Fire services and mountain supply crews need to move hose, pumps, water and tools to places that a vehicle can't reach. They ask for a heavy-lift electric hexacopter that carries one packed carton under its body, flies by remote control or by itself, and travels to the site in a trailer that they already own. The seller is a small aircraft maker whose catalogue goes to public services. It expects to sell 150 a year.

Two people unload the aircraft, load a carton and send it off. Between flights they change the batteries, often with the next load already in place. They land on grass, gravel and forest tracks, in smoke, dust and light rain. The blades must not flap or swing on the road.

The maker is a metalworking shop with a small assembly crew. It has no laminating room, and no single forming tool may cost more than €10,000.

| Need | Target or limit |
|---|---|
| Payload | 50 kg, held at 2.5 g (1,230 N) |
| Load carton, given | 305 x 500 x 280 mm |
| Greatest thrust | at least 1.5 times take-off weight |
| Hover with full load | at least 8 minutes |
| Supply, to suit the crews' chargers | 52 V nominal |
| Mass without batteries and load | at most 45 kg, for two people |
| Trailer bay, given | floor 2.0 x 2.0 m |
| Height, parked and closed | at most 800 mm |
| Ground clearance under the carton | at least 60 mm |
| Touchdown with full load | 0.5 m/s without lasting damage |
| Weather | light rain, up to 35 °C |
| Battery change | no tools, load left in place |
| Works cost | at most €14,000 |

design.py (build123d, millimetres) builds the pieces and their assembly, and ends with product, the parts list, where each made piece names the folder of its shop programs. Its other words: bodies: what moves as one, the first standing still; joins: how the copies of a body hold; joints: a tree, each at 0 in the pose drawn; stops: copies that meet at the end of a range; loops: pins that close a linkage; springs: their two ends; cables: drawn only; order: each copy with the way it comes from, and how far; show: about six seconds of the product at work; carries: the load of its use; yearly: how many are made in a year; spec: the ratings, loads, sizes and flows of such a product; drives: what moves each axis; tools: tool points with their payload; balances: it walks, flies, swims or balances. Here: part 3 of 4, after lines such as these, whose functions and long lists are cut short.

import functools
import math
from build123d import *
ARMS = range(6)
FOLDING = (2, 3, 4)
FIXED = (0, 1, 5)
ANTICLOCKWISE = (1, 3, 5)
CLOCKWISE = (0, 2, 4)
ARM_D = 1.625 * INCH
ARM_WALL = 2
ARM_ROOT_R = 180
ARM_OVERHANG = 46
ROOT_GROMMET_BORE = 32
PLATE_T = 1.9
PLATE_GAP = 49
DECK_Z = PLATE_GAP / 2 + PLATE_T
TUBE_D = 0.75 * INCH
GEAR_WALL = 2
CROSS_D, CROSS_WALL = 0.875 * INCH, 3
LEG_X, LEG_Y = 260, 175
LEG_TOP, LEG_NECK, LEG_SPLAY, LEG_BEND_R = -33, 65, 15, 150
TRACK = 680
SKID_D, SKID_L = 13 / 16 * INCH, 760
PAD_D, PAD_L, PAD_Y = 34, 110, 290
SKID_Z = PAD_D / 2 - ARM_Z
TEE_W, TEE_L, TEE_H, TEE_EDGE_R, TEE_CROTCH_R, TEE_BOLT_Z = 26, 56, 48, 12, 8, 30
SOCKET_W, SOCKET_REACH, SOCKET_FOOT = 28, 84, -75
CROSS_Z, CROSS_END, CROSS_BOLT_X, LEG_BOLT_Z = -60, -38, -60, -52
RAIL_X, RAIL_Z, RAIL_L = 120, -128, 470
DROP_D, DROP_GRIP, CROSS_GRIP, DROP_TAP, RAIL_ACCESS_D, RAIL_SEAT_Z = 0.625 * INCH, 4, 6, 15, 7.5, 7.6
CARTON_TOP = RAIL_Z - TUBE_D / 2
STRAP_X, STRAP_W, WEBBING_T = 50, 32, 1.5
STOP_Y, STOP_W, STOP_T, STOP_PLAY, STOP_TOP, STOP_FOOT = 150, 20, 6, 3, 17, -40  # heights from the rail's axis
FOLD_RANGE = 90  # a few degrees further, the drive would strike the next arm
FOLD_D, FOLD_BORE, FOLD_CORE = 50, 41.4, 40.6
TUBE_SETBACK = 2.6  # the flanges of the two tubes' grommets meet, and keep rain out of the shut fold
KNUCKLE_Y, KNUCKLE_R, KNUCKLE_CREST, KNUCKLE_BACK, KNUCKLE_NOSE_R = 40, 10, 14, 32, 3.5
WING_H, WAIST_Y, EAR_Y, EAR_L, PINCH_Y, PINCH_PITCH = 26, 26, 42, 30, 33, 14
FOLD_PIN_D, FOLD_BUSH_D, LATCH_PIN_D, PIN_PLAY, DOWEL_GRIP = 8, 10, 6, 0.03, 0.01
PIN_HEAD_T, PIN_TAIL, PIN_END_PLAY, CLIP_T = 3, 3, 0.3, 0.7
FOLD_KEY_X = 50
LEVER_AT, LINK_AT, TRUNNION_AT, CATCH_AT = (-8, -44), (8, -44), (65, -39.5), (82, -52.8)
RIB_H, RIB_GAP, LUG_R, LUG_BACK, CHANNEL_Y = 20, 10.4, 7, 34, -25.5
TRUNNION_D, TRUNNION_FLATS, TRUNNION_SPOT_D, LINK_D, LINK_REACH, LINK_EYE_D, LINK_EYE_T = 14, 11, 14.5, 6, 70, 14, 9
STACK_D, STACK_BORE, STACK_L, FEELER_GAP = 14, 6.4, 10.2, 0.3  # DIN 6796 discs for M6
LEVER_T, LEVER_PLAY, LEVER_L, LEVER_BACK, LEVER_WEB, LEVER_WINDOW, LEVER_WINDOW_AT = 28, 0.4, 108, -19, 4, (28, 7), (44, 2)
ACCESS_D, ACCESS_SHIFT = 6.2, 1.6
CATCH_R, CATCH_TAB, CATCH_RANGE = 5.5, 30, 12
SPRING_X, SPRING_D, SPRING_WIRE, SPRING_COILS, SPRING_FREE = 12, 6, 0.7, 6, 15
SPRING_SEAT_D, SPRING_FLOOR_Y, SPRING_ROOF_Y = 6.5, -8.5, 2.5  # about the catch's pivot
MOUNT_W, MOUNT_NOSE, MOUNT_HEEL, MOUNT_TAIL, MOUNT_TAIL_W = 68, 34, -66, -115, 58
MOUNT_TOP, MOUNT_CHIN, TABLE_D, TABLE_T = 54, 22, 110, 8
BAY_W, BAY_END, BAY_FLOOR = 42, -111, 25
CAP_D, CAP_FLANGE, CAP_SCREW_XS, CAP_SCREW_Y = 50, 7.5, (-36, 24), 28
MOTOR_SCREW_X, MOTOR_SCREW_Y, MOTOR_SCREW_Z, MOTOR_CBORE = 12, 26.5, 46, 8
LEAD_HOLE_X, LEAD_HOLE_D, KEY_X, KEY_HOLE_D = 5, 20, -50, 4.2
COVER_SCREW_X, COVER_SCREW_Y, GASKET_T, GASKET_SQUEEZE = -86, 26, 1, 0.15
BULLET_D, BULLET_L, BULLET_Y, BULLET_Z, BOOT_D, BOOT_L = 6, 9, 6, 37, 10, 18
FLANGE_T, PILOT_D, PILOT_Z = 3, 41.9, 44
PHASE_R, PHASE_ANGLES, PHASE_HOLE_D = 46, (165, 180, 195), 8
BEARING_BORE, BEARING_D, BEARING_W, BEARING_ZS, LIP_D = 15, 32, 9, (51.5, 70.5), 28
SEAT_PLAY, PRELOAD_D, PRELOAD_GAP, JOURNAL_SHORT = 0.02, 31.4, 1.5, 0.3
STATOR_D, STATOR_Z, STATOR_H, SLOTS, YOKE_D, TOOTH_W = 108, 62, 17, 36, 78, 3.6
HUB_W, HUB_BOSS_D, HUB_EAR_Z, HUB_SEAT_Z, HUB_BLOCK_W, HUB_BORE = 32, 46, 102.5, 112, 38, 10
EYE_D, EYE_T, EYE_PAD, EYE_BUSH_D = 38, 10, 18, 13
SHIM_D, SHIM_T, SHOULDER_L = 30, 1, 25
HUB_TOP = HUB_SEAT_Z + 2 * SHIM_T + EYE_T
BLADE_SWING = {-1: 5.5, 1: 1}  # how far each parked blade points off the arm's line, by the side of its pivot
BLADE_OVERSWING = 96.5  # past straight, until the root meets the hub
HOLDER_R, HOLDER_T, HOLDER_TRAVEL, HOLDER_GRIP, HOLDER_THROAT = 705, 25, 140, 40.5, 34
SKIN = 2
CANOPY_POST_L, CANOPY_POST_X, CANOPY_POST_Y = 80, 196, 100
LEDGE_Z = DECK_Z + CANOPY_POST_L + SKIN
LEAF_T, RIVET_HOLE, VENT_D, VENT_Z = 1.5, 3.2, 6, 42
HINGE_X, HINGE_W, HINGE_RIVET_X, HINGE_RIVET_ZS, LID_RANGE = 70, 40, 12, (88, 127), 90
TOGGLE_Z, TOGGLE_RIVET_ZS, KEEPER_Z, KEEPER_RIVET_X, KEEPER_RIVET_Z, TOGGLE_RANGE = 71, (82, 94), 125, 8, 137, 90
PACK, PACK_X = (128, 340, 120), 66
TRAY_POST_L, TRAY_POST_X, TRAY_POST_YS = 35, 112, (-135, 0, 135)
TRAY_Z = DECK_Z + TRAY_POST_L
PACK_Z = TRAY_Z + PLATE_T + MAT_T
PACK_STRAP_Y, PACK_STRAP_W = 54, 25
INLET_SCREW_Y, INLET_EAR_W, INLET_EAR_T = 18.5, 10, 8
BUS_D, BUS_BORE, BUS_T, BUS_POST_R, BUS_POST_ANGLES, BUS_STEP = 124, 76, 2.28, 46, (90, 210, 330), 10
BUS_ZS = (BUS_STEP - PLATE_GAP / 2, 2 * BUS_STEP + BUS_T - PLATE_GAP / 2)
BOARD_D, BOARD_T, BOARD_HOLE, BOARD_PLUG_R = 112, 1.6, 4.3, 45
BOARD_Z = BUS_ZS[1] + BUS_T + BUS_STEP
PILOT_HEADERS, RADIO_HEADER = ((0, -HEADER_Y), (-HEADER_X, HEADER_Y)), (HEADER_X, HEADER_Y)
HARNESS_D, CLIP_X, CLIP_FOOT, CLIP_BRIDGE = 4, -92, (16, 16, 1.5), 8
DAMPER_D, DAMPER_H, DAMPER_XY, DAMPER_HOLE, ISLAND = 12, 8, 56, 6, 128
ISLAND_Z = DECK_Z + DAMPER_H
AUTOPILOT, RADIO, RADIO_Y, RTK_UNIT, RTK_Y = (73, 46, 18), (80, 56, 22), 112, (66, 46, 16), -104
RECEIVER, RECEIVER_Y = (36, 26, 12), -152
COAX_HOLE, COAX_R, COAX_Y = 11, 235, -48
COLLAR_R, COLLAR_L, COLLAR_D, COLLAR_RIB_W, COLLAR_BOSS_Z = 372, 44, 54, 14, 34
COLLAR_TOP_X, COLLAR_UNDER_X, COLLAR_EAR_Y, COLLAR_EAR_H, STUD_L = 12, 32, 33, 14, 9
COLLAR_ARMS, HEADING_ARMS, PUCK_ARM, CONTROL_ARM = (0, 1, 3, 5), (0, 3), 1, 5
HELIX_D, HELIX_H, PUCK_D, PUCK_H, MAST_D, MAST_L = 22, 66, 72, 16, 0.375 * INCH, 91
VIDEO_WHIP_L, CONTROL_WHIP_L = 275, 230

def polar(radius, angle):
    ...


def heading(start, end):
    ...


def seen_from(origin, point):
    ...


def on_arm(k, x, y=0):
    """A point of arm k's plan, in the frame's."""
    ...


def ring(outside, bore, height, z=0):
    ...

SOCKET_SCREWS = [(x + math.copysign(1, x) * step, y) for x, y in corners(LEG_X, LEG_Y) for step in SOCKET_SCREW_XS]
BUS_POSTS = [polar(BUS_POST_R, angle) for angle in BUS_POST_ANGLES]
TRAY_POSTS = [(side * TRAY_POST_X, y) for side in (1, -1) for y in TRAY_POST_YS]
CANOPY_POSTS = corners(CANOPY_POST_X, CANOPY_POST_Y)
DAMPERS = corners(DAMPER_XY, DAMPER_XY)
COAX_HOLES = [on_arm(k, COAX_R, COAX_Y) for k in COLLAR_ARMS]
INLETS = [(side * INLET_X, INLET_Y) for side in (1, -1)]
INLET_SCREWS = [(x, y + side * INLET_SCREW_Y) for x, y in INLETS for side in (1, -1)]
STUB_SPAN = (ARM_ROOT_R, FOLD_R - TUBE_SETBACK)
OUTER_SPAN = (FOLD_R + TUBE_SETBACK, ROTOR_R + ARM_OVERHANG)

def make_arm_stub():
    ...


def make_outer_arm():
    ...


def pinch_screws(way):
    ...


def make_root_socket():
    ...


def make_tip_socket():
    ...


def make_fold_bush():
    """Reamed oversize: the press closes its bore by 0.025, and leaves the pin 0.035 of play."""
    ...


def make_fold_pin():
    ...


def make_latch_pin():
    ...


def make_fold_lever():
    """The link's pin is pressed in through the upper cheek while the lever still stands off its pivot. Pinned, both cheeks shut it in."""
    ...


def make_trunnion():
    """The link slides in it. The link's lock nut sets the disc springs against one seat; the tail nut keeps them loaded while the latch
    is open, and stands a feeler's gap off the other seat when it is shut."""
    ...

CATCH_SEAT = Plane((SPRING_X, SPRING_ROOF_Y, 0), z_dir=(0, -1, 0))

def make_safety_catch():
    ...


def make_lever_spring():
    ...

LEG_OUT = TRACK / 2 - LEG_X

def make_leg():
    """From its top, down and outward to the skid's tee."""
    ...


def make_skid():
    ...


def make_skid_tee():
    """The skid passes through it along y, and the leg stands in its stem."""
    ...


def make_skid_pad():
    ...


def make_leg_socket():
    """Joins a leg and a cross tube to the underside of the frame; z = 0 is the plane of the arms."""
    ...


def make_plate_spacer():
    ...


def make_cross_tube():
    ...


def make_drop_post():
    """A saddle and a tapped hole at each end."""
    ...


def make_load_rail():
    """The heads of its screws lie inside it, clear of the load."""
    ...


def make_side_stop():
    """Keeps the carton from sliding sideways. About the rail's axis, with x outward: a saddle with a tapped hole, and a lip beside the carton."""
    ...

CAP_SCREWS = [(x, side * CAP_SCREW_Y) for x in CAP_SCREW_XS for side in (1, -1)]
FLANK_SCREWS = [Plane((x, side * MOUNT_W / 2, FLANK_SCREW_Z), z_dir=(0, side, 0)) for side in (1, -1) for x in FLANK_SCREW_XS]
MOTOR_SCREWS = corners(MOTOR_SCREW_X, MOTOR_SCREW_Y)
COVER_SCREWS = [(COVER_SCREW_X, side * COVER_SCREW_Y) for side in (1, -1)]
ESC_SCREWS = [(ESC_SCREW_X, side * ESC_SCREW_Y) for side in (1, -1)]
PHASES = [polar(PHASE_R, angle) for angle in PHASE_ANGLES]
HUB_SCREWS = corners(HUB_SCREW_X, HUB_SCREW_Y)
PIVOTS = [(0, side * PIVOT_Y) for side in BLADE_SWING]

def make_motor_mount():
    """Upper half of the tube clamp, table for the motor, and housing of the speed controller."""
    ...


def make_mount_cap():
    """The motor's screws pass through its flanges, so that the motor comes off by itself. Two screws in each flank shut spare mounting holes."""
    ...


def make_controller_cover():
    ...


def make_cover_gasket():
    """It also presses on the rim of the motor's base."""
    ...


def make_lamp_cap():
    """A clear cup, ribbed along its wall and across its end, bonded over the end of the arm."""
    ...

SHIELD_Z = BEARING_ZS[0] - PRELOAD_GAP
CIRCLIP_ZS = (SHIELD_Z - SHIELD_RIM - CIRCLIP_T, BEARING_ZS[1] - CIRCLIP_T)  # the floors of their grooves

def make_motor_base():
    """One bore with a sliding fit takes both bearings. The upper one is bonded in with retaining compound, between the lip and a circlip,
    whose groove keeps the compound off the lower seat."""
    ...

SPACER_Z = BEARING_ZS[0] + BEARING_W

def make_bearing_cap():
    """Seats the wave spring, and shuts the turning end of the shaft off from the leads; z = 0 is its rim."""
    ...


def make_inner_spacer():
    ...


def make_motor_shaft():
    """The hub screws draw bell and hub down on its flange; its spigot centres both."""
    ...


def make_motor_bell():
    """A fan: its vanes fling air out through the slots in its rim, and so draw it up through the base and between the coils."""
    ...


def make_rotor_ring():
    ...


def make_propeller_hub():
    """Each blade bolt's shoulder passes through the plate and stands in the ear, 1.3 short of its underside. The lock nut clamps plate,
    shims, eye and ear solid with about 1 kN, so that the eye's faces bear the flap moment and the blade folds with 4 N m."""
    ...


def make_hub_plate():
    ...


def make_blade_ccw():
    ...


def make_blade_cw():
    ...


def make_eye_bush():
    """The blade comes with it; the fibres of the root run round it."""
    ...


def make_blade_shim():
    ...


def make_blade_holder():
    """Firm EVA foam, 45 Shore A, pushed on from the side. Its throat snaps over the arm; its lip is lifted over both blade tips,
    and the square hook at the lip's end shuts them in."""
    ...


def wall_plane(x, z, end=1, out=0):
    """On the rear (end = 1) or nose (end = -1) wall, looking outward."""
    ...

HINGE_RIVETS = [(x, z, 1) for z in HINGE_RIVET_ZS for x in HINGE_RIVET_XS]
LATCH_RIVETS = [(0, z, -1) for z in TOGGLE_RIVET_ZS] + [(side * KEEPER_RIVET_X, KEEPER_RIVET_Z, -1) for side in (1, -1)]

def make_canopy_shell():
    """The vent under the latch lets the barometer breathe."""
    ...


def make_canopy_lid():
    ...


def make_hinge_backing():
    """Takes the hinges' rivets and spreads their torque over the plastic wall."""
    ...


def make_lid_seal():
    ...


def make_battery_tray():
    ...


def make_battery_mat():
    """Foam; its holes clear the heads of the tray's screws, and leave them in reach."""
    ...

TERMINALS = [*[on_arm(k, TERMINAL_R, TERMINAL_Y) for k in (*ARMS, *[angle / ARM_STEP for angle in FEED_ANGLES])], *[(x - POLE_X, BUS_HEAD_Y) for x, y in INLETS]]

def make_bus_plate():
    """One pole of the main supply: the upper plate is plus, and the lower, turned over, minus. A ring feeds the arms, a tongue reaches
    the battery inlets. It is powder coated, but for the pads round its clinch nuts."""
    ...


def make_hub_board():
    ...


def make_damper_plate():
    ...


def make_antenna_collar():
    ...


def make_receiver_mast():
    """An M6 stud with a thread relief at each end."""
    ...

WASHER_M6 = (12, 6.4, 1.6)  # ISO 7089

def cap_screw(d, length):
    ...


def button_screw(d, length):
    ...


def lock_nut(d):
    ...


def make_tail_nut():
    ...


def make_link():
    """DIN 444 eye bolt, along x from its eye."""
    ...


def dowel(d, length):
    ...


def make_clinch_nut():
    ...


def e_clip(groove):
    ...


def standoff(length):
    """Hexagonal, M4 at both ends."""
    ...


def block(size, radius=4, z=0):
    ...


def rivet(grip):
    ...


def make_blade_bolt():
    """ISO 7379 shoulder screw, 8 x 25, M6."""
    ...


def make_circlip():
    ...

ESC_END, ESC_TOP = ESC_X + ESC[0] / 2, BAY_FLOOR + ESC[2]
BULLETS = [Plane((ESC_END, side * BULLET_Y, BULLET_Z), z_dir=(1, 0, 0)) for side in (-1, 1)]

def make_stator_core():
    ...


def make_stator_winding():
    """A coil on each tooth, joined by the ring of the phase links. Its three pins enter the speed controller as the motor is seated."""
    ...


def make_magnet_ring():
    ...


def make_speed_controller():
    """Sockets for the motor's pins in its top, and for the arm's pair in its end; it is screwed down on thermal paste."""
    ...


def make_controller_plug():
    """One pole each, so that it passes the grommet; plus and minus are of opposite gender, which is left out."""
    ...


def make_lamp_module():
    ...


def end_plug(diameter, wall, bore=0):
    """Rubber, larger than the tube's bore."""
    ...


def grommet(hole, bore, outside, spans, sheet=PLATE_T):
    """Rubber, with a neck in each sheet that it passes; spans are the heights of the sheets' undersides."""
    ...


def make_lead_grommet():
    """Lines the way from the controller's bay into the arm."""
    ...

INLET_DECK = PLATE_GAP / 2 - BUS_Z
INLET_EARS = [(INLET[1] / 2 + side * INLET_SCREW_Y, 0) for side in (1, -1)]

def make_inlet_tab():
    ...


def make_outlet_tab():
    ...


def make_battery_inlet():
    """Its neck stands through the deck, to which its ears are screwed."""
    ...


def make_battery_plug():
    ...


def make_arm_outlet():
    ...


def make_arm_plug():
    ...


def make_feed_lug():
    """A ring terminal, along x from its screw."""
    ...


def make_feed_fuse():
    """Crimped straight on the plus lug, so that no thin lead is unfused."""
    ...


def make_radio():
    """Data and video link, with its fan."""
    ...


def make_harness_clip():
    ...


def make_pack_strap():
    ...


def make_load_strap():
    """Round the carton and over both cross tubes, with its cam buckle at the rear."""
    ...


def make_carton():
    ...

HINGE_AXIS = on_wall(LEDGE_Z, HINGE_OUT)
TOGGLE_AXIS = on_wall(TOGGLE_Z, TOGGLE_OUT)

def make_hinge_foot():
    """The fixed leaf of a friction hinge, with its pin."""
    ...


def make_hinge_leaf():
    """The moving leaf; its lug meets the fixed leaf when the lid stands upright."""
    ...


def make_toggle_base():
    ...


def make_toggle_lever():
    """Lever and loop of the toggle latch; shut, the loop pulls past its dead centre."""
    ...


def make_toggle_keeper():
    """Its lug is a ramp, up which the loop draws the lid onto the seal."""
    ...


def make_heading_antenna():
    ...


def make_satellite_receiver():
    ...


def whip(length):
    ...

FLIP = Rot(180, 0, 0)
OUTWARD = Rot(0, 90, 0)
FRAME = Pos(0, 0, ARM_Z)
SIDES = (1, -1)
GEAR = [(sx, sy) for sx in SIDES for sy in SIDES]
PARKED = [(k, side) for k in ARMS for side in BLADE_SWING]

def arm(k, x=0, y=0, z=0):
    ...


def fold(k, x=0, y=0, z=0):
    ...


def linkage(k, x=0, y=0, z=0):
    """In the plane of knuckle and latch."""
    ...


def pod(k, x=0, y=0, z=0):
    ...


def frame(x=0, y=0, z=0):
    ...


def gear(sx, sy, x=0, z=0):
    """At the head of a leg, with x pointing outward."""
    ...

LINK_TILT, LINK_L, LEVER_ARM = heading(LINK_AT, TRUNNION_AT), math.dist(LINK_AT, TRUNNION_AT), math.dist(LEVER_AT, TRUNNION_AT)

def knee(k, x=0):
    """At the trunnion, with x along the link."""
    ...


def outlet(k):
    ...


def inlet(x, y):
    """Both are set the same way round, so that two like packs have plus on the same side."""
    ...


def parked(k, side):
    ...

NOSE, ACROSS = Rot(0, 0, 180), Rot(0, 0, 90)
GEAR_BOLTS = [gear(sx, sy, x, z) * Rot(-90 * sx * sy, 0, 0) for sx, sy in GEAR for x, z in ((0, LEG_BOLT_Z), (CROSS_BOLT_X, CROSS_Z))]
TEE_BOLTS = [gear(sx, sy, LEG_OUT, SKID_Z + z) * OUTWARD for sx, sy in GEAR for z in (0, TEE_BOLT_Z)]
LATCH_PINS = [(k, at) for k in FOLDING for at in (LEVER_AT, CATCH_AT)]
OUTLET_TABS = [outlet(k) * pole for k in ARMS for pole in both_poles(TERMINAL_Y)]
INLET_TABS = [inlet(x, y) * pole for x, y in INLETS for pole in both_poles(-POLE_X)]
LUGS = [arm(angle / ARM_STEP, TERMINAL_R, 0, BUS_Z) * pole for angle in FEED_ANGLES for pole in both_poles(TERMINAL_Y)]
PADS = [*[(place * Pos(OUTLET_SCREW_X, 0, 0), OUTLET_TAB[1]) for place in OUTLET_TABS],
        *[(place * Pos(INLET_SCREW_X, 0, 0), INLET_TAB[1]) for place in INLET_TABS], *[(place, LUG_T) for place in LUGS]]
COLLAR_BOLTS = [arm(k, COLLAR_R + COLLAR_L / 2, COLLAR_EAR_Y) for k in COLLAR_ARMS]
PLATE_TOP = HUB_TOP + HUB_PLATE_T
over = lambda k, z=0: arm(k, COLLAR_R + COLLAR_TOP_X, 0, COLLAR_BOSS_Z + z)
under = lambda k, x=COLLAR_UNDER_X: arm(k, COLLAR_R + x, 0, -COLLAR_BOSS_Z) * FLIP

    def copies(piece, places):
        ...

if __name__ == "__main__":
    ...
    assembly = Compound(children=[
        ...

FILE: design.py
        *copies(make_arm_stub(), [arm(k, STUB_SPAN[0]) for k in FOLDING]),  # Arm stub
        *copies(make_outer_arm(), [arm(k, OUTER_SPAN[0]) for k in FOLDING]),  # Outer arm
        *copies(end_plug(ARM_D, ARM_WALL, ROOT_GROMMET_BORE), [arm(k, ARM_ROOT_R) * Rot(0, -90, 0) for k in ARMS]),  # Root grommet
        *copies(end_plug(ARM_D, ARM_WALL, ROOT_GROMMET_BORE), [fold(k, way * TUBE_SETBACK) * Rot(0, -90 * way, 0) for k in FOLDING for way in (-1, 1)]),  # Fold grommet
        *copies(make_root_socket(), [fold(k) for k in FOLDING]),  # Root socket
        *copies(make_tip_socket(), [fold(k) for k in FOLDING]),  # Tip socket
        *copies(cap_screw(4, 25), [linkage(k, x, y, WING_H / 2) for k in FOLDING for way in (-1, 1) for x, y in pinch_screws(way)]),  # Pinch screw
        *copies(button_screw(4, 8), [fold(k, way * FOLD_KEY_X, 0, FOLD_D / 2) for k in FOLDING for way in (-1, 1)]),  # Fold screw
        *copies(make_fold_bush(), [linkage(k, 0, KNUCKLE_Y) for k in FOLDING]),  # Fold bush
        *copies(make_fold_pin(), [linkage(k, 0, KNUCKLE_Y, WING_H / 2) for k in FOLDING]),  # Fold pin
        *copies(e_clip(6), [linkage(k, 0, KNUCKLE_Y, -WING_H / 2 - PIN_END_PLAY - CLIP_T) * Rot(0, 0, -90) for k in FOLDING]),  # Fold clip
        *copies(make_fold_lever(), [linkage(k, *LEVER_AT) for k in FOLDING]),  # Fold lever
        *copies(make_trunnion(), [knee(k) for k in FOLDING]),  # Trunnion
        *copies(make_link(), [knee(k, -LINK_L) for k in FOLDING]),  # Link
        *copies(lock_nut(LINK_D), [knee(k, -TRUNNION_FLATS / 2 - STACK_L) * Rot(0, -90, 0) for k in FOLDING]),  # Link nut
        *copies(ring(STACK_D, STACK_BORE, STACK_L + 0.04), [knee(k, -TRUNNION_FLATS / 2 - STACK_L - 0.02) * OUTWARD for k in FOLDING]),  # Link spring
        *copies(make_tail_nut(), [knee(k, TRUNNION_FLATS / 2 + FEELER_GAP) * OUTWARD for k in FOLDING]),  # Tail nut
        *copies(dowel(LATCH_PIN_D, RIB_H), [linkage(k, *LINK_AT, -RIB_H / 2) for k in FOLDING]),  # Link pin
        *copies(make_safety_catch(), [linkage(k, *CATCH_AT) for k in FOLDING]),  # Safety catch
        *copies(make_lever_spring(), [linkage(k, *CATCH_AT) * Location(CATCH_SEAT) for k in FOLDING]),  # Lever spring
        *copies(make_latch_pin(), [linkage(k, *at, LEVER_T / 2) for k, at in LATCH_PINS]),  # Latch pin
        *copies(e_clip(4), [linkage(k, *at, -LEVER_T / 2 - PIN_END_PLAY - CLIP_T) * ACROSS for k, at in LATCH_PINS]),  # Latch clip
        *copies(make_leg_socket(), [gear(sx, sy) for sx, sy in GEAR]),  # Leg socket
        *copies(make_plate_spacer(), [frame(x, y, -PLATE_GAP / 2) for x, y in SOCKET_SCREWS]),  # Plate spacer
        *copies(cap_screw(5, 65), [frame(x, y, DECK_Z) for x, y in SOCKET_SCREWS]),  # Socket screw
        *copies(make_leg(), [gear(sx, sy, z=LEG_TOP) for sx, sy in GEAR]),  # Leg
        *copies(make_skid(), [frame(sx * TRACK / 2, 0, SKID_Z) * ACROSS for sx in SIDES]),  # Skid
        *copies(make_skid_tee(), [gear(sx, sy, LEG_OUT, SKID_Z) for sx, sy in GEAR]),  # Skid tee
        *copies(button_screw(4, 35), [place * Pos(0, 0, TEE_W / 2) for place in TEE_BOLTS]),  # Tee bolt
        *copies(lock_nut(4), [place * Pos(0, 0, -TEE_W / 2) * FLIP for place in TEE_BOLTS]),  # Tee nut
        *copies(make_skid_pad(), [frame(sx * TRACK / 2, sy * PAD_Y, SKID_Z) * ACROSS for sx, sy in GEAR]),  # Skid pad
        *copies(end_plug(SKID_D, GEAR_WALL), [frame(sx * TRACK / 2, sy * SKID_L / 2, SKID_Z) * Rot(-90 * sy, 0, 0) for sx, sy in GEAR]),  # Skid plug
        *copies(cap_screw(4, 35), [place * Pos(0, 0, SOCKET_W / 2) for place in GEAR_BOLTS]),  # Gear bolt
        *copies(lock_nut(4), [place * Pos(0, 0, -SOCKET_W / 2) * FLIP for place in GEAR_BOLTS]),  # Gear nut
        *copies(make_cross_tube(), [frame(0, sy * LEG_Y, CROSS_Z) for sy in SIDES]),  # Cross tube
        *copies(make_drop_post(), [frame(sx * RAIL_X, sy * LEG_Y, RAIL_Z) for sx, sy in GEAR]),  # Drop post
        *copies(button_screw(4, 35), [frame(sx * RAIL_X, sy * LEG_Y, CROSS_Z + CROSS_D / 2) for sx, sy in GEAR]),  # Drop screw
        *copies(cap_screw(4, 12), [frame(sx * RAIL_X, sy * y, RAIL_Z + RAIL_SEAT_Z) * FLIP for y in (LEG_Y, STOP_Y) for sx, sy in GEAR]),  # Rail screw
        *copies(make_load_rail(), [frame(sx * RAIL_X, 0, RAIL_Z) * ACROSS for sx in SIDES]),  # Load rail
        *copies(make_side_stop(), [frame(sx * RAIL_X, sy * STOP_Y, RAIL_Z) * Rot(0, 0, 90 - 90 * sx) for sx, sy in GEAR]),  # Side stop
        *copies(end_plug(TUBE_D, GEAR_WALL), [frame(sx * RAIL_X, sy * RAIL_L / 2, RAIL_Z) * Rot(-90 * sy, 0, 0) for sx, sy in GEAR]),  # Rail plug
        frame(z=CARTON_TOP) * make_carton(),  # Carton-1
        *copies(make_load_strap(), [frame(sx * STRAP_X) for sx in SIDES]),  # Load strap
        *copies(make_motor_mount(), [pod(k) for k in ARMS]),  # Motor mount
        *copies(make_mount_cap(), [pod(k) for k in ARMS]),  # Mount cap
        *copies(cap_screw(4, 16), [pod(k, x, y, -CAP_FLANGE) * FLIP for k in ARMS for x, y in CAP_SCREWS]),  # Cap screw
        *copies(button_screw(4, 8), [pod(k, KEY_X, 0, -CAP_D / 2) * FLIP for k in ARMS]),  # Key screw
        *copies(button_screw(3, 6), [pod(k) * Location(flank) for k in ARMS for flank in FLANK_SCREWS]),  # Flank screw
        *copies(make_speed_controller(), [pod(k) for k in ARMS]),  # Speed controller
        *copies(cap_screw(3, 30), [pod(k, x, y, ESC_TOP) for k in ARMS for x, y in ESC_SCREWS]),  # Controller screw
        *copies(make_controller_plug(), [pod(k) * Location(socket) for k in ARMS for socket in BULLETS]),  # Controller plug
        *copies(make_lead_grommet(), [pod(k, LEAD_HOLE_X, 0, BAY_FLOOR) for k in ARMS]),  # Lead grommet
        *copies(grommet(PHASE_HOLE_D, BULLET_D, PHASE_HOLE_D + 3.5, (0,), FLANGE_T), [pod(k, x, y, MOUNT_TOP) for k in ARMS for x, y in PHASES]),  # Phase grommet
        *copies(make_cover_gasket(), [pod(k, z=MOUNT_TOP) for k in ARMS]),  # Cover gasket
        *copies(make_controller_cover(), [pod(k, z=MOUNT_TOP + GASKET_T - GASKET_SQUEEZE) for k in ARMS]),  # Controller cover
        *copies(button_screw(3, 8), [pod(k, x, y, MOUNT_TOP + GASKET_T - GASKET_SQUEEZE + PLATE_T) for k in ARMS for x, y in COVER_SCREWS]),  # Cover screw
        *copies(make_lamp_module(), [pod(k, ARM_OVERHANG) * OUTWARD for k in ARMS]),  # Lamp module
        *copies(make_lamp_cap(), [pod(k, MOUNT_NOSE) * OUTWARD for k in ARMS]),  # Lamp cap
        *copies(make_motor_base(), [pod(k) for k in ARMS]),  # Motor base
        *copies(cap_screw(4, 16), [pod(k, x, y, MOTOR_SCREW_Z) * FLIP for k in ARMS for x, y in MOTOR_SCREWS]),  # Motor screw
        *copies(ring(BEARING_D, 20.5, BEARING_W), [pod(k, z=z) for k in ARMS for z in BEARING_ZS]),  # Bearing outer ring
        *copies(ring(20.4, BEARING_BORE, BEARING_W), [pod(k, z=z) for k in ARMS for z in BEARING_ZS]),  # Bearing inner ring
        *copies(make_inner_spacer(), [pod(k, z=SPACER_Z) for k in ARMS]),  # Inner spacer
        *copies(ring(PRELOAD_D, LIP_D, PRELOAD_GAP + 0.04), [pod(k, z=SHIELD_Z - 0.02) for k in ARMS]),  # Preload washer
        *copies(make_bearing_cap(), [pod(k, z=SHIELD_Z) for k in ARMS]),  # Bearing cap

        *copies(make_circlip(), [pod(k, z=z) for k in ARMS for z in CIRCLIP_ZS]),  # Circlip
        *copies(make_stator_core(), [pod(k) for k in ARMS]),  # Stator core
        *copies(make_stator_winding(), [pod(k) for k in ARMS]),  # Stator winding
        *copies(make_motor_shaft(), [pod(k) for k in ARMS]),  # Motor shaft
        *copies(ring(18, 6.4, 1.6), [pod(k, z=BEARING_ZS[0] - 1.6) for k in ARMS]),  # Lift washer
        *copies(button_screw(6, 12), [pod(k, z=BEARING_ZS[0] - 1.6) * FLIP for k in ARMS]),  # Lift screw
        *copies(make_motor_bell(), [pod(k) for k in ARMS]),  # Motor bell
        *copies(make_rotor_ring(), [pod(k) for k in ARMS]),  # Rotor ring
        *copies(make_magnet_ring(), [pod(k) for k in ARMS]),  # Magnet ring
        *copies(make_propeller_hub(), [pod(k) for k in ARMS]),  # Propeller hub
        *copies(make_hub_plate(), [pod(k, z=HUB_TOP) for k in ARMS]),  # Hub plate
        *copies(cap_screw(4, 45), [pod(k, x, y, PLATE_TOP) for k in ARMS for x, y in HUB_SCREWS]),  # Hub screw
        *copies(make_blade_bolt(), [pod(k, x, y, PLATE_TOP) for k in ARMS for x, y in PIVOTS]),  # Blade bolt
        *copies(make_blade_shim(), [parked(*p) * Pos(0, 0, z) for p in PARKED for z in (-EYE_T / 2 - SHIM_T, EYE_T / 2)]),  # Blade shim
        *copies(ring(*WASHER_M6), [pod(k, x, y, HUB_EAR_Z) * FLIP for k in ARMS for x, y in PIVOTS]),  # Blade washer
        *copies(lock_nut(6), [pod(k, x, y, HUB_EAR_Z - WASHER_M6[2]) * FLIP for k in ARMS for x, y in PIVOTS]),  # Blade nut
        *copies(make_eye_bush(), [parked(*p) for p in PARKED]),  # Eye bush
        *copies(make_blade_cw(), [parked(k, side) for k, side in PARKED if k in CLOCKWISE]),  # Blade CW
        *copies(make_blade_ccw(), [parked(k, side) for k, side in PARKED if k in ANTICLOCKWISE]),  # Blade CCW
        *copies(make_blade_holder(), [arm(k, HOLDER_R) * Location(Plane.YZ) for k in ARMS]),  # Blade holder
        FRAME * make_canopy_shell(),  # Canopy shell-1
        FRAME * make_canopy_lid(),  # Canopy lid-1
        frame(z=LEDGE_Z) * make_lid_seal(),  # Lid seal-1
        *copies(make_hinge_foot(), [frame(side * HINGE_X) for side in SIDES]),  # Hinge foot
        *copies(make_hinge_leaf(), [frame(side * HINGE_X) for side in SIDES]),  # Hinge leaf
        FRAME * NOSE * make_toggle_base(),  # Toggle base-1
        FRAME * NOSE * make_toggle_lever(),  # Toggle lever-1
        FRAME * NOSE * make_toggle_keeper(),  # Keeper-1
        *copies(make_hinge_backing(), [FRAME * Location(wall_plane(0, z, 1, -SKIN - PLATE_T)) for z in HINGE_RIVET_ZS]),  # Hinge backing
        *copies(rivet(LEAF_T + SKIN + PLATE_T), [FRAME * Location(wall_plane(*at, LEAF_T)) for at in HINGE_RIVETS]),  # Hinge rivet
        *copies(rivet(LEAF_T + SKIN), [FRAME * Location(wall_plane(*at, LEAF_T)) for at in LATCH_RIVETS]),  # Latch rivet
        *copies(standoff(CANOPY_POST_L), [frame(x, y, DECK_Z) for x, y in CANOPY_POSTS]),  # Canopy post
        *copies(standoff(TRAY_POST_L), [frame(x, y, DECK_Z) for x, y in TRAY_POSTS]),  # Tray post
        *copies(button_screw(4, 10), [frame(x, y, PLATE_GAP / 2) * FLIP for x, y in CANOPY_POSTS + TRAY_POSTS]),  # Post screw
        *copies(button_screw(4, 10), [frame(x, y, LEDGE_Z) for x, y in CANOPY_POSTS]),  # Canopy screw
        *copies(button_screw(4, 10), [frame(x, y, TRAY_Z + PLATE_T) for x, y in TRAY_POSTS]),  # Tray screw
        frame(z=TRAY_Z) * make_battery_tray(),  # Battery tray-1
        frame(z=TRAY_Z + PLATE_T) * make_battery_mat(),  # Battery mat-1
        *copies(block(PACK, 6), [frame(side * PACK_X, 0, PACK_Z) for side in SIDES]),  # Battery
        *copies(make_pack_strap(), [frame(0, side * PACK_STRAP_Y, TRAY_Z) for side in SIDES]),  # Pack strap
        *copies(make_battery_inlet(), [inlet(x, y) for x, y in INLETS]),  # Battery inlet
        *copies(make_inlet_tab(), INLET_TABS),  # Inlet tab
        *copies(button_screw(4, 8), [frame(x, y, DECK_Z) for x, y in INLET_SCREWS]),  # Inlet screw
        *copies(make_battery_plug(), [inlet(x, y) for x, y in INLETS]),  # Battery plug
        *copies(make_bus_plate(), [frame(z=BUS_ZS[0] + BUS_T) * Rot(0, 180, 0), frame(z=BUS_ZS[1])]),  # Bus plate
        *copies(make_clinch_nut(), [pad * Pos(0, 0, -BUS_T) * FLIP for pad, _ in PADS]),  # Terminal nut
        *copies(button_screw(5, 8), [pad * Pos(0, 0, thickness) for pad, thickness in PADS]),  # Terminal screw
        *copies(make_arm_outlet(), [outlet(k) for k in ARMS]),  # Arm outlet
        *copies(make_outlet_tab(), OUTLET_TABS),  # Outlet tab
        *copies(make_arm_plug(), [outlet(k) for k in ARMS]),  # Arm plug
        *copies(make_feed_lug(), LUGS),  # Feed lug
        *copies(make_feed_fuse(), LUGS[::2]),  # Feed fuse
        *copies(ring(8, 4.2, BUS_STEP), [frame(x, y, z - BUS_STEP) for z in (*BUS_ZS, BOARD_Z) for x, y in BUS_POSTS]),  # Bus spacer
        *copies(cap_screw(4, 45), [frame(x, y, BOARD_Z + BOARD_T) for x, y in BUS_POSTS]),  # Bus screw
        *copies(lock_nut(4), [frame(x, y, -DECK_Z) * FLIP for x, y in BUS_POSTS]),  # Bus nut
        frame(z=BOARD_Z) * make_hub_board(),  # Hub board-1
        *copies(grommet(DAMPER_HOLE, 2, DAMPER_D - 2, (-PLATE_T, DAMPER_H)), [frame(x, y, DECK_Z) for x, y in DAMPERS]),  # Damper
        frame(z=ISLAND_Z) * make_damper_plate(),  # Damper plate-1
        frame(z=ISLAND_Z + PLATE_T) * block(AUTOPILOT),  # Flight controller-1
        *copies(make_harness_clip(), [frame(CLIP_X, y, DECK_Z) for x, y in PILOT_HEADERS]),  # Harness clip
        frame(0, RADIO_Y, DECK_Z) * make_radio(),  # Radio-1
        frame(0, RTK_Y, DECK_Z) * block(RTK_UNIT),  # Heading receiver-1
        frame(0, RECEIVER_Y, DECK_Z) * block(RECEIVER), # Control receiver-1
        *copies(grommet(COAX_HOLE, 8, COAX_HOLE + 5, (-PLATE_T,)), [frame(x, y, DECK_Z) for x, y in COAX_HOLES]),  # Grommet
        *copies(make_antenna_collar(), [arm(k, COLLAR_R) for k in COLLAR_ARMS]),  # Antenna collar
        *copies(cap_screw(4, 20), [place * Pos(0, 0, COLLAR_EAR_H / 2) for place in COLLAR_BOLTS]),  # Collar bolt
        *copies(lock_nut(4), [place * Pos(0, 0, -COLLAR_EAR_H / 2) * FLIP for place in COLLAR_BOLTS]),  # Collar nut
        *copies(make_heading_antenna(), [over(k) for k in HEADING_ARMS]),  # Heading antenna
        over(PUCK_ARM) * make_receiver_mast(),  # Receiver mast-1
        over(PUCK_ARM, MAST_L) * make_satellite_receiver(),  # Satellite receiver-1
        *copies(whip(VIDEO_WHIP_L), [under(k) for k in HEADING_ARMS]),  # Video whip
        under(CONTROL_ARM, COLLAR_TOP_X) * whip(CONTROL_WHIP_L),  # Control whip-1
    ])


# ---------------------------------------------------------------- product

BLACK, SILVER = "#1b1b1d anodised", "#d4d6d8 anodised"
ALU, ALU_HARD, ALU_SHEET = "aluminium 6061-T6", "aluminium 7075-T6", "aluminium 5052-H32"
TOP, BELOW = [0, 0, 1], [0, 0, -1]


def thread(d, pitch, start, end, male=False):
    return {"male": male, "d": d, "pitch": pitch, "from": list(start), "to": list(end)}


def made(name, material, finish, **more):
    return name, {"folder": name.lower().replace(" ", "_"), "material": material, "finish": finish, **more}


def bought(name, what, finish=None, material=None, grams=None, **more):
    stated = {"finish": finish, "material": material, "grams": grams}
    return name, {"bought": what, **{key: value for key, value in stated.items() if value}, **more}


def post_threads(length):
    return [thread(4, 0.7, (0, 0, 0), (0, 0, 12)), thread(4, 0.7, (0, 0, length), (0, 0, length - 12))]


STUD_THREAD = [thread(6, 1, (0, 0, 0), (0, 0, -STUD_L), True)]
STATOR = "wound stator 108 x 17 for a frameless outer-rotor motor, 36 slots, 100 rpm/V, 52 V, 4 kW continuous, 7 kW peak, with 6 mm phase pins"
BLADE = "folding propeller blade 40 x 13 inch, {}, carbon-epoxy laminate on a foam core, in matched and balanced pairs, 4,500 rpm"
INLET_UNIT = "anti-spark battery connector, panel socket with busbar tabs and M4 inserts, keyed, 80 V 350 A, 500 A peak"
OUTLET_UNIT = "power connector, socket with busbar tabs, keyed, 80 V 150 A"
HINGE, TOGGLE = "friction torque hinge 40 mm, 1.5 N m, with a stop at 90 degrees", "toggle latch 75 mm, over-centre"
STAINLESS = "stainless steel 304"

PIECES = dict([
    made("Lower plate", ALU_HARD, BLACK), made("Deck", ALU_HARD, BLACK), made("Root clamp", ALU, BLACK),
    made("Corner sleeve", ALU, BLACK), made("Rim tube", ALU, BLACK), made("Side wall", "PP", "black plastic"), made("Arm doubler", ALU, BLACK),
    made("Plain arm", ALU, BLACK), made("Arm stub", ALU, BLACK), made("Outer arm", ALU, BLACK),
    made("Root socket", ALU, BLACK), made("Tip socket", ALU, BLACK), made("Fold lever", ALU_HARD, BLACK),
    made("Safety catch", ALU_HARD, BLACK), made("Trunnion", "stainless steel 303", "stainless steel"),
    made("Fold bush", "phosphor bronze", "phosphor bronze"), made("Fold pin", "stainless steel 420", "stainless steel"),
    made("Latch pin", "stainless steel 420", "stainless steel"), made("Lever spring", STAINLESS, "stainless steel"),
    made("Leg socket", ALU, BLACK), made("Plate spacer", ALU, BLACK), made("Leg", ALU_HARD, BLACK), made("Skid", ALU_HARD, BLACK), made("Skid tee", ALU, BLACK),
    made("Skid pad", "rubber EPDM", "black rubber"), made("Cross tube", ALU_HARD, BLACK), made("Drop post", ALU, BLACK), made("Load rail", ALU, BLACK), made("Side stop", ALU, BLACK),
    made("Motor mount", ALU, SILVER), made("Mount cap", ALU, SILVER), made("Controller cover", ALU_HARD, SILVER),
    made("Cover gasket", "rubber EPDM", "black rubber"), made("Lamp cap", "PC", "clear"),
    made("Motor base", ALU, SILVER), made("Bearing cap", ALU, "aluminium"), made("Motor shaft", "stainless steel 303", "stainless steel"),
    made("Inner spacer", "stainless steel 303", "stainless steel"), made("Motor bell", ALU, SILVER), made("Rotor ring", "mild steel S235", "#2b2d31 paint"),
    made("Propeller hub", ALU_HARD, BLACK), made("Hub plate", ALU_HARD, BLACK), made("Blade shim", "acetal (POM)", "black plastic"),
    made("Blade holder", "foam", "#1f1f21 foam"),
    made("Canopy shell", "ABS", "#24568f paint"), made("Canopy lid", "ABS", "#24568f paint"), made("Lid seal", "foam", "#24568f foam"),
    made("Battery tray", ALU_SHEET, BLACK), made("Battery mat", "foam", "black foam"), made("Bus plate", "copper", "#d9641c paint"),
    made("Hub board", "FR4", "green"), made("Damper plate", ALU_HARD, BLACK), made("Antenna collar", ALU, BLACK),
    made("Tie post", ALU, BLACK), made("Belly cover", ALU_SHEET, BLACK), made("Hinge backing", ALU_SHEET, BLACK),
    made("Receiver mast", ALU, BLACK, threads=STUD_THREAD + [thread(6, 1, (0, 0, MAST_L), (0, 0, MAST_L + STUD_L), True)]),
    *[bought(name, what) for what, names in {
        "ISO4762 M5x60": ["Clamp bolt"], "ISO4762 M5x65": ["Socket screw"], "ISO4762 M3x30": ["Controller screw"], "ISO4762 M4x12": ["Rail screw"],
        "ISO4762 M4x16": ["Motor screw"], "ISO7380 M3x6": ["Flank screw"], "ISO7380 M4x8": ["Key screw", "Inlet screw"],
        "ISO7380 M4x10": ["Post screw", "Canopy screw", "Tray screw", "Tie screw"],
        "ISO7380 M4x12": ["Belly screw"], "ISO7380 M4x35": ["Drop screw"], "ISO7380 M6x12": ["Lift screw"], "CLINCH M5": ["Terminal nut"],
        "ISO7040 M6": ["Link nut", "Blade nut"], "ISO7040 M5": ["Clamp nut", "Arm nut"], "ISO10511 M4": ["Gear nut", "Tee nut", "Collar nut", "Bus nut"],
        "DIN6799 6": ["Fold clip"], "DIN6799 4": ["Latch clip"],
        "RIVET 3x3.5": ["Latch rivet"], "RIVET 3x5.4": ["Hinge rivet"], "RIVET 3x2.1": ["Rim rivet"], "RIVET 3x3.8": ["Doubler rivet"],
        "BEARING 6002": ["Bearing outer ring", "Bearing inner ring"]}.items() for name in names],
    *[bought(name, what, "stainless steel") for what, names in {
        "ISO4762 M4x16": ["Cap screw"], "ISO4762 M4x20": ["Collar bolt"], "ISO4762 M4x25": ["Pinch screw"], "ISO4762 M4x35": ["Gear bolt"], "ISO4762 M4x45": ["Hub screw"],
        "ISO7380 M3x8": ["Cover screw"], "ISO7380 M4x8": ["Fold screw"], "ISO7380 M4x35": ["Tee bolt"], "ISO7380 M5x8": ["Terminal screw"], "ISO7380 M5x55": ["Arm bolt"],
        "ISO4032 M6": ["Tail nut"], "ISO7089 M6": ["Blade washer"]}.items() for name in names],
    bought("Link pin", "dowel pin ISO 8734 6 m6 x 20, hardened stainless steel", "stainless steel", "stainless steel 420", 4),
    bought("Link spring", "stack of six disc spring washers DIN 6796 M6, in series, 11.1 high free, 3.5 kN at 10.2, zinc flake", "zinc steel", "spring steel", 9),
    bought("Link", "eye bolt DIN 444 LB M6 x 70, class 8.8, zinc flake", "zinc steel", "bolt steel 23MnB4", 20, threads=[thread(6, 1, (LINK_EYE_D, 0, 0), (LINK_REACH, 0, 0), True)]),
    bought("Blade CW", BLADE.format("clockwise"), "#34353a plastic", "carbon fibre", 132),
    bought("Blade CCW", BLADE.format("anticlockwise"), "#34353a plastic", "carbon fibre", 132),
    bought("Eye bush", "PTFE-lined bronze eye sleeve 8 x 13 x 10, dry running, 250 MPa, bonded in by the blade's maker", "phosphor bronze", "phosphor bronze", 7),
    bought("Preload washer", "wave spring washer for a 32 mm bearing seat, 2.9 high free, 100 N at 1.5", "blackened steel", "spring steel", 1),
    bought("Blade bolt", "shoulder screw ISO 7379 8 x 25, M6, class 12.9, zinc flake", "zinc steel", "alloy steel 42CrMo4", 17, threads=[thread(6, 1, (0, 0, -SHOULDER_L), (0, 0, -SHOULDER_L - 11), True)]),
    bought("Lift washer", "washer ISO 7093 M6", "stainless steel", STAINLESS, 3),
    bought("Circlip", "internal circlip DIN 472 32 x 1.2", "blackened steel", "spring steel", 3, flexible=True),
    bought("Stator core", STATOR, "#4b5a52 paint", "electrical steel M270-35A", 290),
    bought("Stator winding", STATOR, "copper", "copper", 274),
    bought("Magnet ring", "frameless motor rotor: 42 NdFeB magnets N45SH in a carrier, 115 x 109 x 19", "chrome", "steel", 125),
    bought("Speed controller", "potted motor driver (ESC) 14S 60 V, 120 A, 150 A peak, opto-isolated pulse and CAN throttle, with a 5 V lamp output", "black plastic", "aluminium 6061-T6", 140),
    bought("Controller plug", "bullet connector 6 mm in a boot, 80 V 120 A, 200 A peak", "black plastic", "PA6", 6),
    bought("Lamp module", "LED navigation lamp 5 V 2 W, sealed", "white plastic", "PC", 18),
    bought("Skid plug", "tube end plug 13/16 inch", "black rubber", "rubber", 4), bought("Rail plug", "tube end plug 3/4 inch", "black rubber", "rubber", 3),
    bought("Carton", "shipping carton 305 x 500 x 280, taped, empty", "#a9805e paint", "card", 700),
    bought("Load strap", "webbing strap 32 mm with cam buckle, 2.5 kN", "black fabric", "fabric", 130),
    bought("Pack strap", "hook-and-loop battery strap 25 mm", "black fabric", "fabric", 25),
    bought("Hinge foot", HINGE, "stainless steel", STAINLESS, 16), bought("Hinge leaf", HINGE, "stainless steel", STAINLESS, 14),
    bought("Toggle base", TOGGLE, "stainless steel", STAINLESS, 10), bought("Toggle lever", TOGGLE, "stainless steel", STAINLESS, 18),
    bought("Keeper", "keeper plate for a toggle latch", "stainless steel", STAINLESS, 6),
    bought("Canopy post", "hexagonal standoff M4 x 80", "aluminium", ALU, 11, threads=post_threads(CANOPY_POST_L)),
    bought("Tray post", "hexagonal standoff M4 x 35", "aluminium", ALU, 5, threads=post_threads(TRAY_POST_L)),
    bought("Battery", "lithium battery pack 14S 51.8 V 33 Ah 15C, with protection board, 400 A fuse and thermistor", "#3b3f46 plastic", "PC", 10500),
    bought("Battery inlet", INLET_UNIT, "black plastic", "PA6", 80, threads=[thread(4, 0.7, (x, y, INLET_DECK), (x, y, INLET_DECK - INLET_EAR_T)) for x, y in INLET_EARS]),
    bought("Inlet tab", INLET_UNIT, "zinc steel", "copper", 12),
    bought("Battery plug", "anti-spark battery connector, cable plug, keyed, 80 V 350 A, 500 A peak", "#d9861c plastic", "PA6", 95),
    bought("Arm outlet", OUTLET_UNIT, "#e8b820 plastic", "PA6", 15), bought("Outlet tab", OUTLET_UNIT, "zinc steel", "copper", 3),
    bought("Arm plug", "power connector, cable plug, keyed, 80 V 150 A", "#e8b820 plastic", "PA6", 16),
    bought("Feed lug", "ring terminal M5, tinned", "zinc steel", "copper", 1),
    bought("Feed fuse", "in-line fuse 3 A 125 V DC, 10 kA breaking, in a sealed holder", "black plastic", "PA6", 6),
    bought("Bus spacer", "nylon spacer 8 x 4.2 x 10", "white plastic", "PA6", 1),
    bought("Bus screw", "insulating screw M4 x 45, glass-filled nylon", "white plastic", "PA6-GF30", 1, threads=[thread(4, 0.7, (0, 0, 0), (0, 0, -45), True)]),
    bought("Damper", "rubber vibration damper 10 x 8, push-in", "#3a6fc4 rubber", "silicone", 1),
    bought("Harness clip", "self-adhesive cable clip for a 4 mm lead", "black plastic", "PA6", 1),
    bought("Grommet", "rubber grommet 8 x 11", "black rubber", "rubber", 1),
    bought("Phase grommet", "rubber grommet 6 x 8 for a 3 mm wall", "black rubber", "silicone", 1),
    bought("Lead grommet", "flanged rubber grommet 17.6 x 20 x 9", "black rubber", "rubber", 1),
    *[bought(name, "open tube end grommet, 32 bore, for 1 5/8 inch tube", "black rubber", "rubber", 6) for name in ("Root grommet", "Fold grommet")],
    bought("Flight controller", "flight controller 5 V 5 W, two power inputs, three IMUs, barometer, two CAN buses", "#55585e paint", ALU, 95),
    bought("Radio", "data and video radio 900 MHz, 12 V 12 W, with its fan", "black plastic", ALU, 130),
    bought("Heading receiver", "dual-antenna RTK satellite receiver 5 V 2 W", "black plastic", ALU, 60),
    bought("Control receiver", "remote control receiver 2.4 GHz, 5 V 0.5 W, with failsafe", "black plastic", "ABS", 15),
    bought("Heading antenna", "helical GNSS antenna with lead", "black plastic", "ABS", 25, threads=STUD_THREAD),
    bought("Satellite receiver", "GNSS receiver with compass, 5 V 1 W, CAN", "white plastic", "ABS", 45, threads=[thread(6, 1, (0, 0, 0), (0, 0, STUD_L + 2))]),
    bought("Video whip", "whip antenna 900 MHz with lead", "black plastic", "TPU", 35, threads=STUD_THREAD),
    bought("Control whip", "whip antenna 2.4 GHz with lead", "black plastic", "TPU", 28, threads=STUD_THREAD),
])


def one(name, index=0):
    return f"{name}-{index + 1}"


def some(name, count, index=0):
    """The index-th run of `count` copies."""
    return [one(name, index * count + n) for n in range(count)]


def each(index, *names):
    return [one(name, index) for name in names]


def spot(place):
    return [round(v, 3) for v in place.position]


def way(k, x=0, y=0, z=0):
    return [round(v, 6) for v in (*on_arm(k, x, y), z)]


def off_wall(x, z, end):
    return [round(v, 6) for v in wall_plane(x, z, end).z_dir]


def blade_copy(k, n):
    hand, arms = ("Blade CW", CLOCKWISE) if k in CLOCKWISE else ("Blade CCW", ANTICLOCKWISE)
    return one(hand, 2 * arms.index(k) + n)


def root_tube(k):
    return one("Arm stub", FOLDING.index(k)) if k in FOLDING else one("Plain arm", FIXED.index(k))


def tip_tube(k):
    return one("Outer arm", FOLDING.index(k)) if k in FOLDING else root_tube(k)


def carrier(k):
    """The body that carries drive k."""
    return f"arm {k + 1}" if k in FOLDING else "frame"


def put(names, side=None, travel=60, **more):
    return {"put": [names] if isinstance(names, str) else names, **({"from": side, "travel": travel} if side else {}), **more}


def group(name, *steps):
    return {"group": name, "steps": list(steps)}


BODIES = {"frame": ["Lower plate-1"], "lid": ["Canopy lid-1", "Keeper-1", *some("Hinge leaf", 2), "Hinge backing-2", *some("Hinge rivet", 4, 1), *some("Latch rivet", 2, 1)],
          "toggle": ["Toggle lever-1"]}
JOINS, JOINTS, LOOPS, STOPS, SPRINGS, DRIVES = [], [], [], [], [], []

# The knee turns from shut until it is past straight, where the arm stands folded; lever and arm follow it.
FOLDED_SPAN = math.dist(seen_from((0, KNUCKLE_Y), LEVER_AT), polar(math.dist((0, KNUCKLE_Y), LINK_AT), heading((0, KNUCKLE_Y), LINK_AT) + FOLD_RANGE))
KNEE_BEND = math.degrees(math.acos((LEVER_ARM ** 2 + LINK_L ** 2 - FOLDED_SPAN ** 2) / (2 * LEVER_ARM * LINK_L)))
KNEE_RANGE = 360 - KNEE_BEND + LINK_TILT - heading(LEVER_AT, TRUNNION_AT)

for n, k in enumerate(FOLDING):
    outer, joint, latch, link, catch = carrier(k), *(f"{name} {k + 1}" for name in ("fold", "latch", "knee", "catch"))
    lever, hook, tip = each(n, "Fold lever", "Safety catch", "Tip socket")
    BODIES[outer] = [*each(n, "Outer arm", "Tip socket", "Fold bush", "Link pin"), *some("Pinch screw", 2, 2 * n + 1), *each(2 * n + 1, "Fold screw", "Fold grommet"),
                     *each(k, "Motor mount", "Mount cap", "Key screw", "Speed controller", "Cover gasket", "Controller cover", "Lamp module", "Lamp cap",
                           "Lead grommet", "Motor base", "Bearing cap", "Preload washer", "Stator core", "Stator winding"),
                     *some("Cap screw", 4, k), *some("Motor screw", 4, k), *some("Flank screw", 4, k), *some("Phase grommet", 3, k),
                     *[copy for name in ("Cover screw", "Controller screw", "Controller plug", "Bearing outer ring", "Circlip") for copy in some(name, 2, k)]]
    BODIES[latch] = [lever, one("Lever spring", n), *some("Latch pin", 2, n), *some("Latch clip", 2, n)]
    BODIES[link] = each(n, "Trunnion", "Link", "Link nut", "Link spring", "Tail nut")
    BODIES[catch] = [hook]
    JOINS += [[*each(n, "Root socket", "Arm stub"), "clamp"], [tip, one("Outer arm", n), "clamp"], [one("Fold bush", n), tip, "press"], [one("Link pin", n), tip, "press"],
              *[[liner, end, "press"] for liner, end in zip(some("Fold grommet", 2, n), each(n, "Arm stub", "Outer arm"))]]
    JOINTS += [{"name": joint, "type": "hinge", "on": "frame", "moves": outer, "at": spot(linkage(k, 0, KNUCKLE_Y)), "axis": TOP},
               {"name": latch, "type": "hinge", "on": "frame", "moves": latch, "at": spot(linkage(k, *LEVER_AT)), "axis": BELOW},
               {"name": link, "type": "hinge", "on": latch, "moves": link, "at": spot(knee(k)), "axis": BELOW, "range": [0, KNEE_RANGE],
                "after": {catch: CATCH_RANGE}, "holds_by": [hook, tip]},
               {"name": catch, "type": "hinge", "on": latch, "moves": catch, "at": spot(linkage(k, *CATCH_AT)), "axis": BELOW, "range": [0, CATCH_RANGE]}]
    LOOPS += [{"between": [link, outer], "at": spot(linkage(k, *LINK_AT)), "axis": TOP}]
    STOPS += [{"joint": link, "at": 0, "between": [one("Trunnion", n), tip]}, {"joint": link, "at": KNEE_RANGE, "between": [one("Link spring", n), hook]},
              *[{"joint": catch, "at": at, "between": [hook, lever]} for at in (0, CATCH_RANGE)]]
    SPRINGS += [{"copy": one("Lever spring", n), "from": [latch, spot(linkage(k, *CATCH_AT) * Pos(SPRING_X, SPRING_FLOOR_Y))],
                 "to": [catch, spot(linkage(k, *CATCH_AT) * Pos(SPRING_X, SPRING_ROOF_Y))]}]

SPREAD = {}  # the turn that brings each blade in line with its hub
for k in ARMS:
    rotor, holder = f"rotor {k + 1}", f"holder {k + 1}"
    BODIES[rotor] = [*each(k, "Motor shaft", "Inner spacer", "Lift washer", "Lift screw", "Motor bell", "Rotor ring", "Magnet ring", "Propeller hub", "Hub plate"),
                     *some("Hub screw", 4, k), *some("Blade shim", 4, k),
                     *[copy for name in ("Bearing inner ring", "Blade bolt", "Blade washer", "Blade nut") for copy in some(name, 2, k)]]
    BODIES[holder] = [one("Blade holder", k)]
    JOINTS += [{"name": holder, "type": "slide", "on": carrier(k), "moves": holder, "at": spot(arm(k, HOLDER_R)), "axis": way(k, 0, 1), "range": [0, HOLDER_TRAVEL], "loose": True},
               {"name": rotor, "type": "hinge", "on": carrier(k), "moves": rotor, "at": spot(pod(k, z=STATOR_Z)), "axis": TOP if k in ANTICLOCKWISE else BELOW}]
    DRIVES += [{"joint": rotor, "by": each(k, "Stator core", "Magnet ring"), "rated": 7.6, "peak": 12, "speed": 4300 * 6, "brake": False}]  # 0.095 N m/A at 80 and 126 A
    for n, side in enumerate(BLADE_SWING):
        name = f"blade {k + 1}{'ab'[n]}"
        SPREAD[name] = 90 - side * BLADE_SWING[side]
        end = SPREAD[name] + BLADE_OVERSWING
        BODIES[name] = [blade_copy(k, n), one("Eye bush", 2 * k + n)]
        JOINS += [[*BODIES[name], "glue"]]
        JOINTS += [{"name": name, "type": "hinge", "on": rotor, "moves": name, "at": spot(parked(k, side)), "axis": [0, 0, -side], "range": [0, end],
                    "holds_by": [one("Blade shim", 4 * k + 2 * n + 1), blade_copy(k, n)]}]
        STOPS += [{"joint": name, "at": end, "between": [blade_copy(k, n), one("Propeller hub", k)]}]
    JOINS += [[one("Rim tube", k), one("Corner sleeve", j % 6), "weld"] for j in (k, k + 1)]  # TIG
    JOINS += [[one("Root clamp", half + 2 * k + n), root_tube(k), "clamp"] for half in (0, 12) for n in (0, 1)]
    JOINS += [[one(name, k), tip_tube(k), how] for name, how in (("Motor mount", "clamp"), ("Mount cap", "clamp"), ("Lamp module", "glue"), ("Lamp cap", "glue"))]
    JOINS += [[*each(k, "Stator core", "Motor base"), "glue"], [*each(k, "Magnet ring", "Rotor ring"), "glue"], [*each(k, "Motor bell", "Rotor ring"), "glue"]]
    JOINS += [[one("Root grommet", k), root_tube(k), "press"], [*each(k, "Lead grommet", "Motor mount"), "press"]]
    JOINS += [[liner, one("Motor base", k), "snap"] for liner in some("Phase grommet", 3, k)]
    JOINS += [[one("Bearing outer ring", 2 * k + 1), one("Motor base", k), "glue"]]  # retaining compound for 150 C
    # Both inner rings are a light press fit, drawn at the nominal size
    JOINS += [[inner, one("Motor shaft", k), "press"] for inner in some("Bearing inner ring", 2, k)]
    JOINS += [[*each(k, "Arm plug", "Arm outlet"), "press"], *[[plug, one("Speed controller", k), "press"] for plug in some("Controller plug", 2, k)]]

TERMINAL_NUTS, TERMINAL_SCREWS = (some(name, 2 * len(TERMINALS)) for name in ("Terminal nut", "Terminal screw"))  # plus and minus in turn
JOINS += [[nut, one("Bus plate", 1 - n % 2), "press"] for n, nut in enumerate(TERMINAL_NUTS)]
JOINS += [[*each(n, "Arm doubler", "Plain arm"), "glue"] for n in range(len(FIXED))]
for n in range(len(GEAR)):
    JOINS += [[one("Skid pad", n), one("Skid", n // 2), "glue"], [one("Skid plug", n), one("Skid", n // 2), "press"], [one("Rail plug", n), one("Load rail", n // 2), "press"],
              [one("Antenna collar", n), one("Corner sleeve", COLLAR_ARMS[n]), "clamp"], [one("Grommet", n), "Deck-1", "snap"],
              [one("Damper", n), "Deck-1", "snap"], [one("Damper", n), "Damper plate-1", "snap"]]
for n in range(len(SIDES)):
    JOINS += [[*each(n, "Battery plug", "Battery inlet"), "press"]]
    JOINS += [[one("Feed fuse", n), one("Feed lug", 2 * n), "crimp"]]
    JOINS += [[one("Load strap", n), "Carton-1", "tie"], [one("Pack strap", n), "Battery tray-1", "tie"]]
    JOINS += [[one("Load strap", n), cross, "tie"] for cross in some("Cross tube", 2)] + [[one("Pack strap", n), pack, "tie"] for pack in some("Battery", 2)]
JOINS += [["Hinge backing-1", "Canopy shell-1", "glue"], ["Hinge backing-2", "Canopy lid-1", "glue"]]
JOINS += [["Lid seal-1", "Canopy shell-1", "glue"], ["Battery mat-1", "Battery tray-1", "glue"], ["Flight controller-1", "Damper plate-1", "glue"]]
JOINS += [[unit, "Deck-1", "glue"] for unit in (*each(0, "Radio", "Heading receiver", "Control receiver"), *some("Harness clip", 2))]
JOINTS += [{"name": "toggle", "type": "hinge", "on": "frame", "moves": "toggle", "at": spot(frame(0, -TOGGLE_AXIS[0], TOGGLE_AXIS[1])), "axis": [1, 0, 0],
            "range": [0, TOGGLE_RANGE], "holds_by": ["Toggle lever-1", "Toggle base-1"]},
           {"name": "lid", "type": "hinge", "on": "frame", "moves": "lid", "at": spot(frame(0, *HINGE_AXIS)), "axis": [-1, 0, 0], "range": [0, LID_RANGE],
            "after": {"toggle": TOGGLE_RANGE}, "holds_by": ["Hinge leaf-1", "Hinge foot-1"]}]
STOPS += [{"joint": "lid", "at": LID_RANGE, "between": ["Hinge leaf-1", "Hinge foot-1"]}, {"joint": "toggle", "at": TOGGLE_RANGE, "between": ["Toggle lever-1", "Toggle base-1"]}]


def fold_steps(n, k):
    """The link's nuts are turned with the lever swung open."""
    (lever_pin, catch_pin), (lever_clip, catch_clip) = (some(name, 2, n) for name in ("Latch pin", "Latch clip"))
    along, back = (way(k, *polar(sign, LINK_TILT)) for sign in (1, -1))
    shift = way(k, *polar(ACCESS_SHIFT, LINK_TILT / 2))
    return [put(one("Fold grommet", 2 * n), way(k, 1), 20), put(one("Root socket", n), way(k, 1), 90), put([*some("Pinch screw", 2, 2 * n), one("Fold screw", 2 * n)], TOP),
            group(f"outer arm {k + 1}", put(one("Outer arm", n)), put(one("Fold grommet", 2 * n + 1), way(k, -1), 20), put(one("Tip socket", n), way(k, -1), 100),
                  put(one("Fold bush", n), TOP), put([*some("Pinch screw", 2, 2 * n + 1), one("Fold screw", 2 * n + 1)], TOP)),
            put(f"@outer arm {k + 1}", way(k, 1)), put(one("Fold pin", n), TOP), put(one("Fold clip", n), way(k, 0, 1), 20),
            group(f"link {k + 1}", put(one("Link", n)), put(one("Link nut", n), along, 40), put(one("Link spring", n), along, 40)),
            group(f"lever {k + 1}", put(one("Fold lever", n)), put(one("Trunnion", n), TOP), put(f"@link {k + 1}", back, 100)),
            put(f"@lever {k + 1}", way(k, 0, -1)), put(one("Link pin", n), TOP, aside=dict.fromkeys(each(n, "Fold lever", "Trunnion"), shift)),
            put(lever_pin, TOP), put(lever_clip, way(k, 0, -1), 20), put(one("Tail nut", n), along, 50),
            put(one("Lever spring", n), path=[way(k, 0, 5), way(k, 40)]), put(one("Safety catch", n), way(k, 1)), put(catch_pin, TOP), put(catch_clip, way(k, 0, -1), 20)]


def drive_steps(k):
    """The arm's leads are drawn up through mount and grommet, and plugged in while the bay is open. Each bell is balanced on its shaft
    to G 6.3 with epoxy putty between its vanes."""
    bearing = lambda n: put(each(2 * k + n, "Bearing outer ring", "Bearing inner ring"), BELOW, 50)
    (lower_clip, upper_clip), flank_screws = some("Circlip", 2, k), some("Flank screw", 4, k)
    return [group(f"bell {k + 1}", put(one("Rotor ring", k)), put(one("Motor bell", k), TOP, 20), put(one("Magnet ring", k), BELOW, 40)),
            group(f"motor {k + 1}", put(one("Motor base", k)), bearing(1), put(upper_clip, BELOW, 40), put(some("Phase grommet", 3, k), TOP, 20),
                  put(each(k, "Stator core", "Stator winding"), TOP, 60), put(one("Motor shaft", k), TOP), put(one("Inner spacer", k), BELOW, 50), bearing(0),
                  put(one("Lift washer", k), BELOW, 20), put(one("Lift screw", k), BELOW, 30), put(one("Preload washer", k), BELOW, 20),
                  put(one("Bearing cap", k), BELOW, 20), put(lower_clip, BELOW, 20), put(f"@bell {k + 1}", TOP)),
            put(one("Motor mount", k), TOP), put(one("Mount cap", k), BELOW), put([*some("Cap screw", 4, k), one("Key screw", k)], BELOW, 40),
            put(flank_screws[:2], way(k, 0, 1), 20), put(flank_screws[2:], way(k, 0, -1), 20),
            put(each(k, "Speed controller", "Lead grommet"), TOP), put(some("Controller screw", 2, k), TOP),
            put(some("Controller plug", 2, k), path=[way(k, BULLET_L + 1), [0, 0, 40]]), put(f"@motor {k + 1}", TOP, 30), put(some("Motor screw", 4, k), BELOW, 80),
            put(one("Cover gasket", k), TOP), put(one("Controller cover", k), TOP), put(some("Cover screw", 2, k), TOP),
            put(one("Lamp module", k), way(k, 1), 30), put(one("Lamp cap", k), way(k, 1))]


def propeller_steps(k):
    shims = some("Blade shim", 4, k)
    return [*[group(f"blade {k + 1}{'ab'[n]}", put(blade_copy(k, n)), put(one("Eye bush", 2 * k + n), TOP, 20)) for n in (0, 1)],
            group(f"propeller {k + 1}", put(one("Propeller hub", k)), put(shims[::2], TOP, 30),
                  *[put(f"@blade {k + 1}{'ab'[n]}", TOP) for n in ((0, 1) if k in ANTICLOCKWISE else (1, 0))],
                  put(shims[1::2], TOP, 20), put(one("Hub plate", k), TOP, 20), put(some("Blade bolt", 2, k), TOP),
                  put(some("Blade washer", 2, k), BELOW, 20), put(some("Blade nut", 2, k), BELOW, 20)),
            put(f"@propeller {k + 1}", TOP), put(some("Hub screw", 4, k), TOP),
            put(one("Blade holder", k), way(k, 0, 1), HOLDER_TRAVEL)]
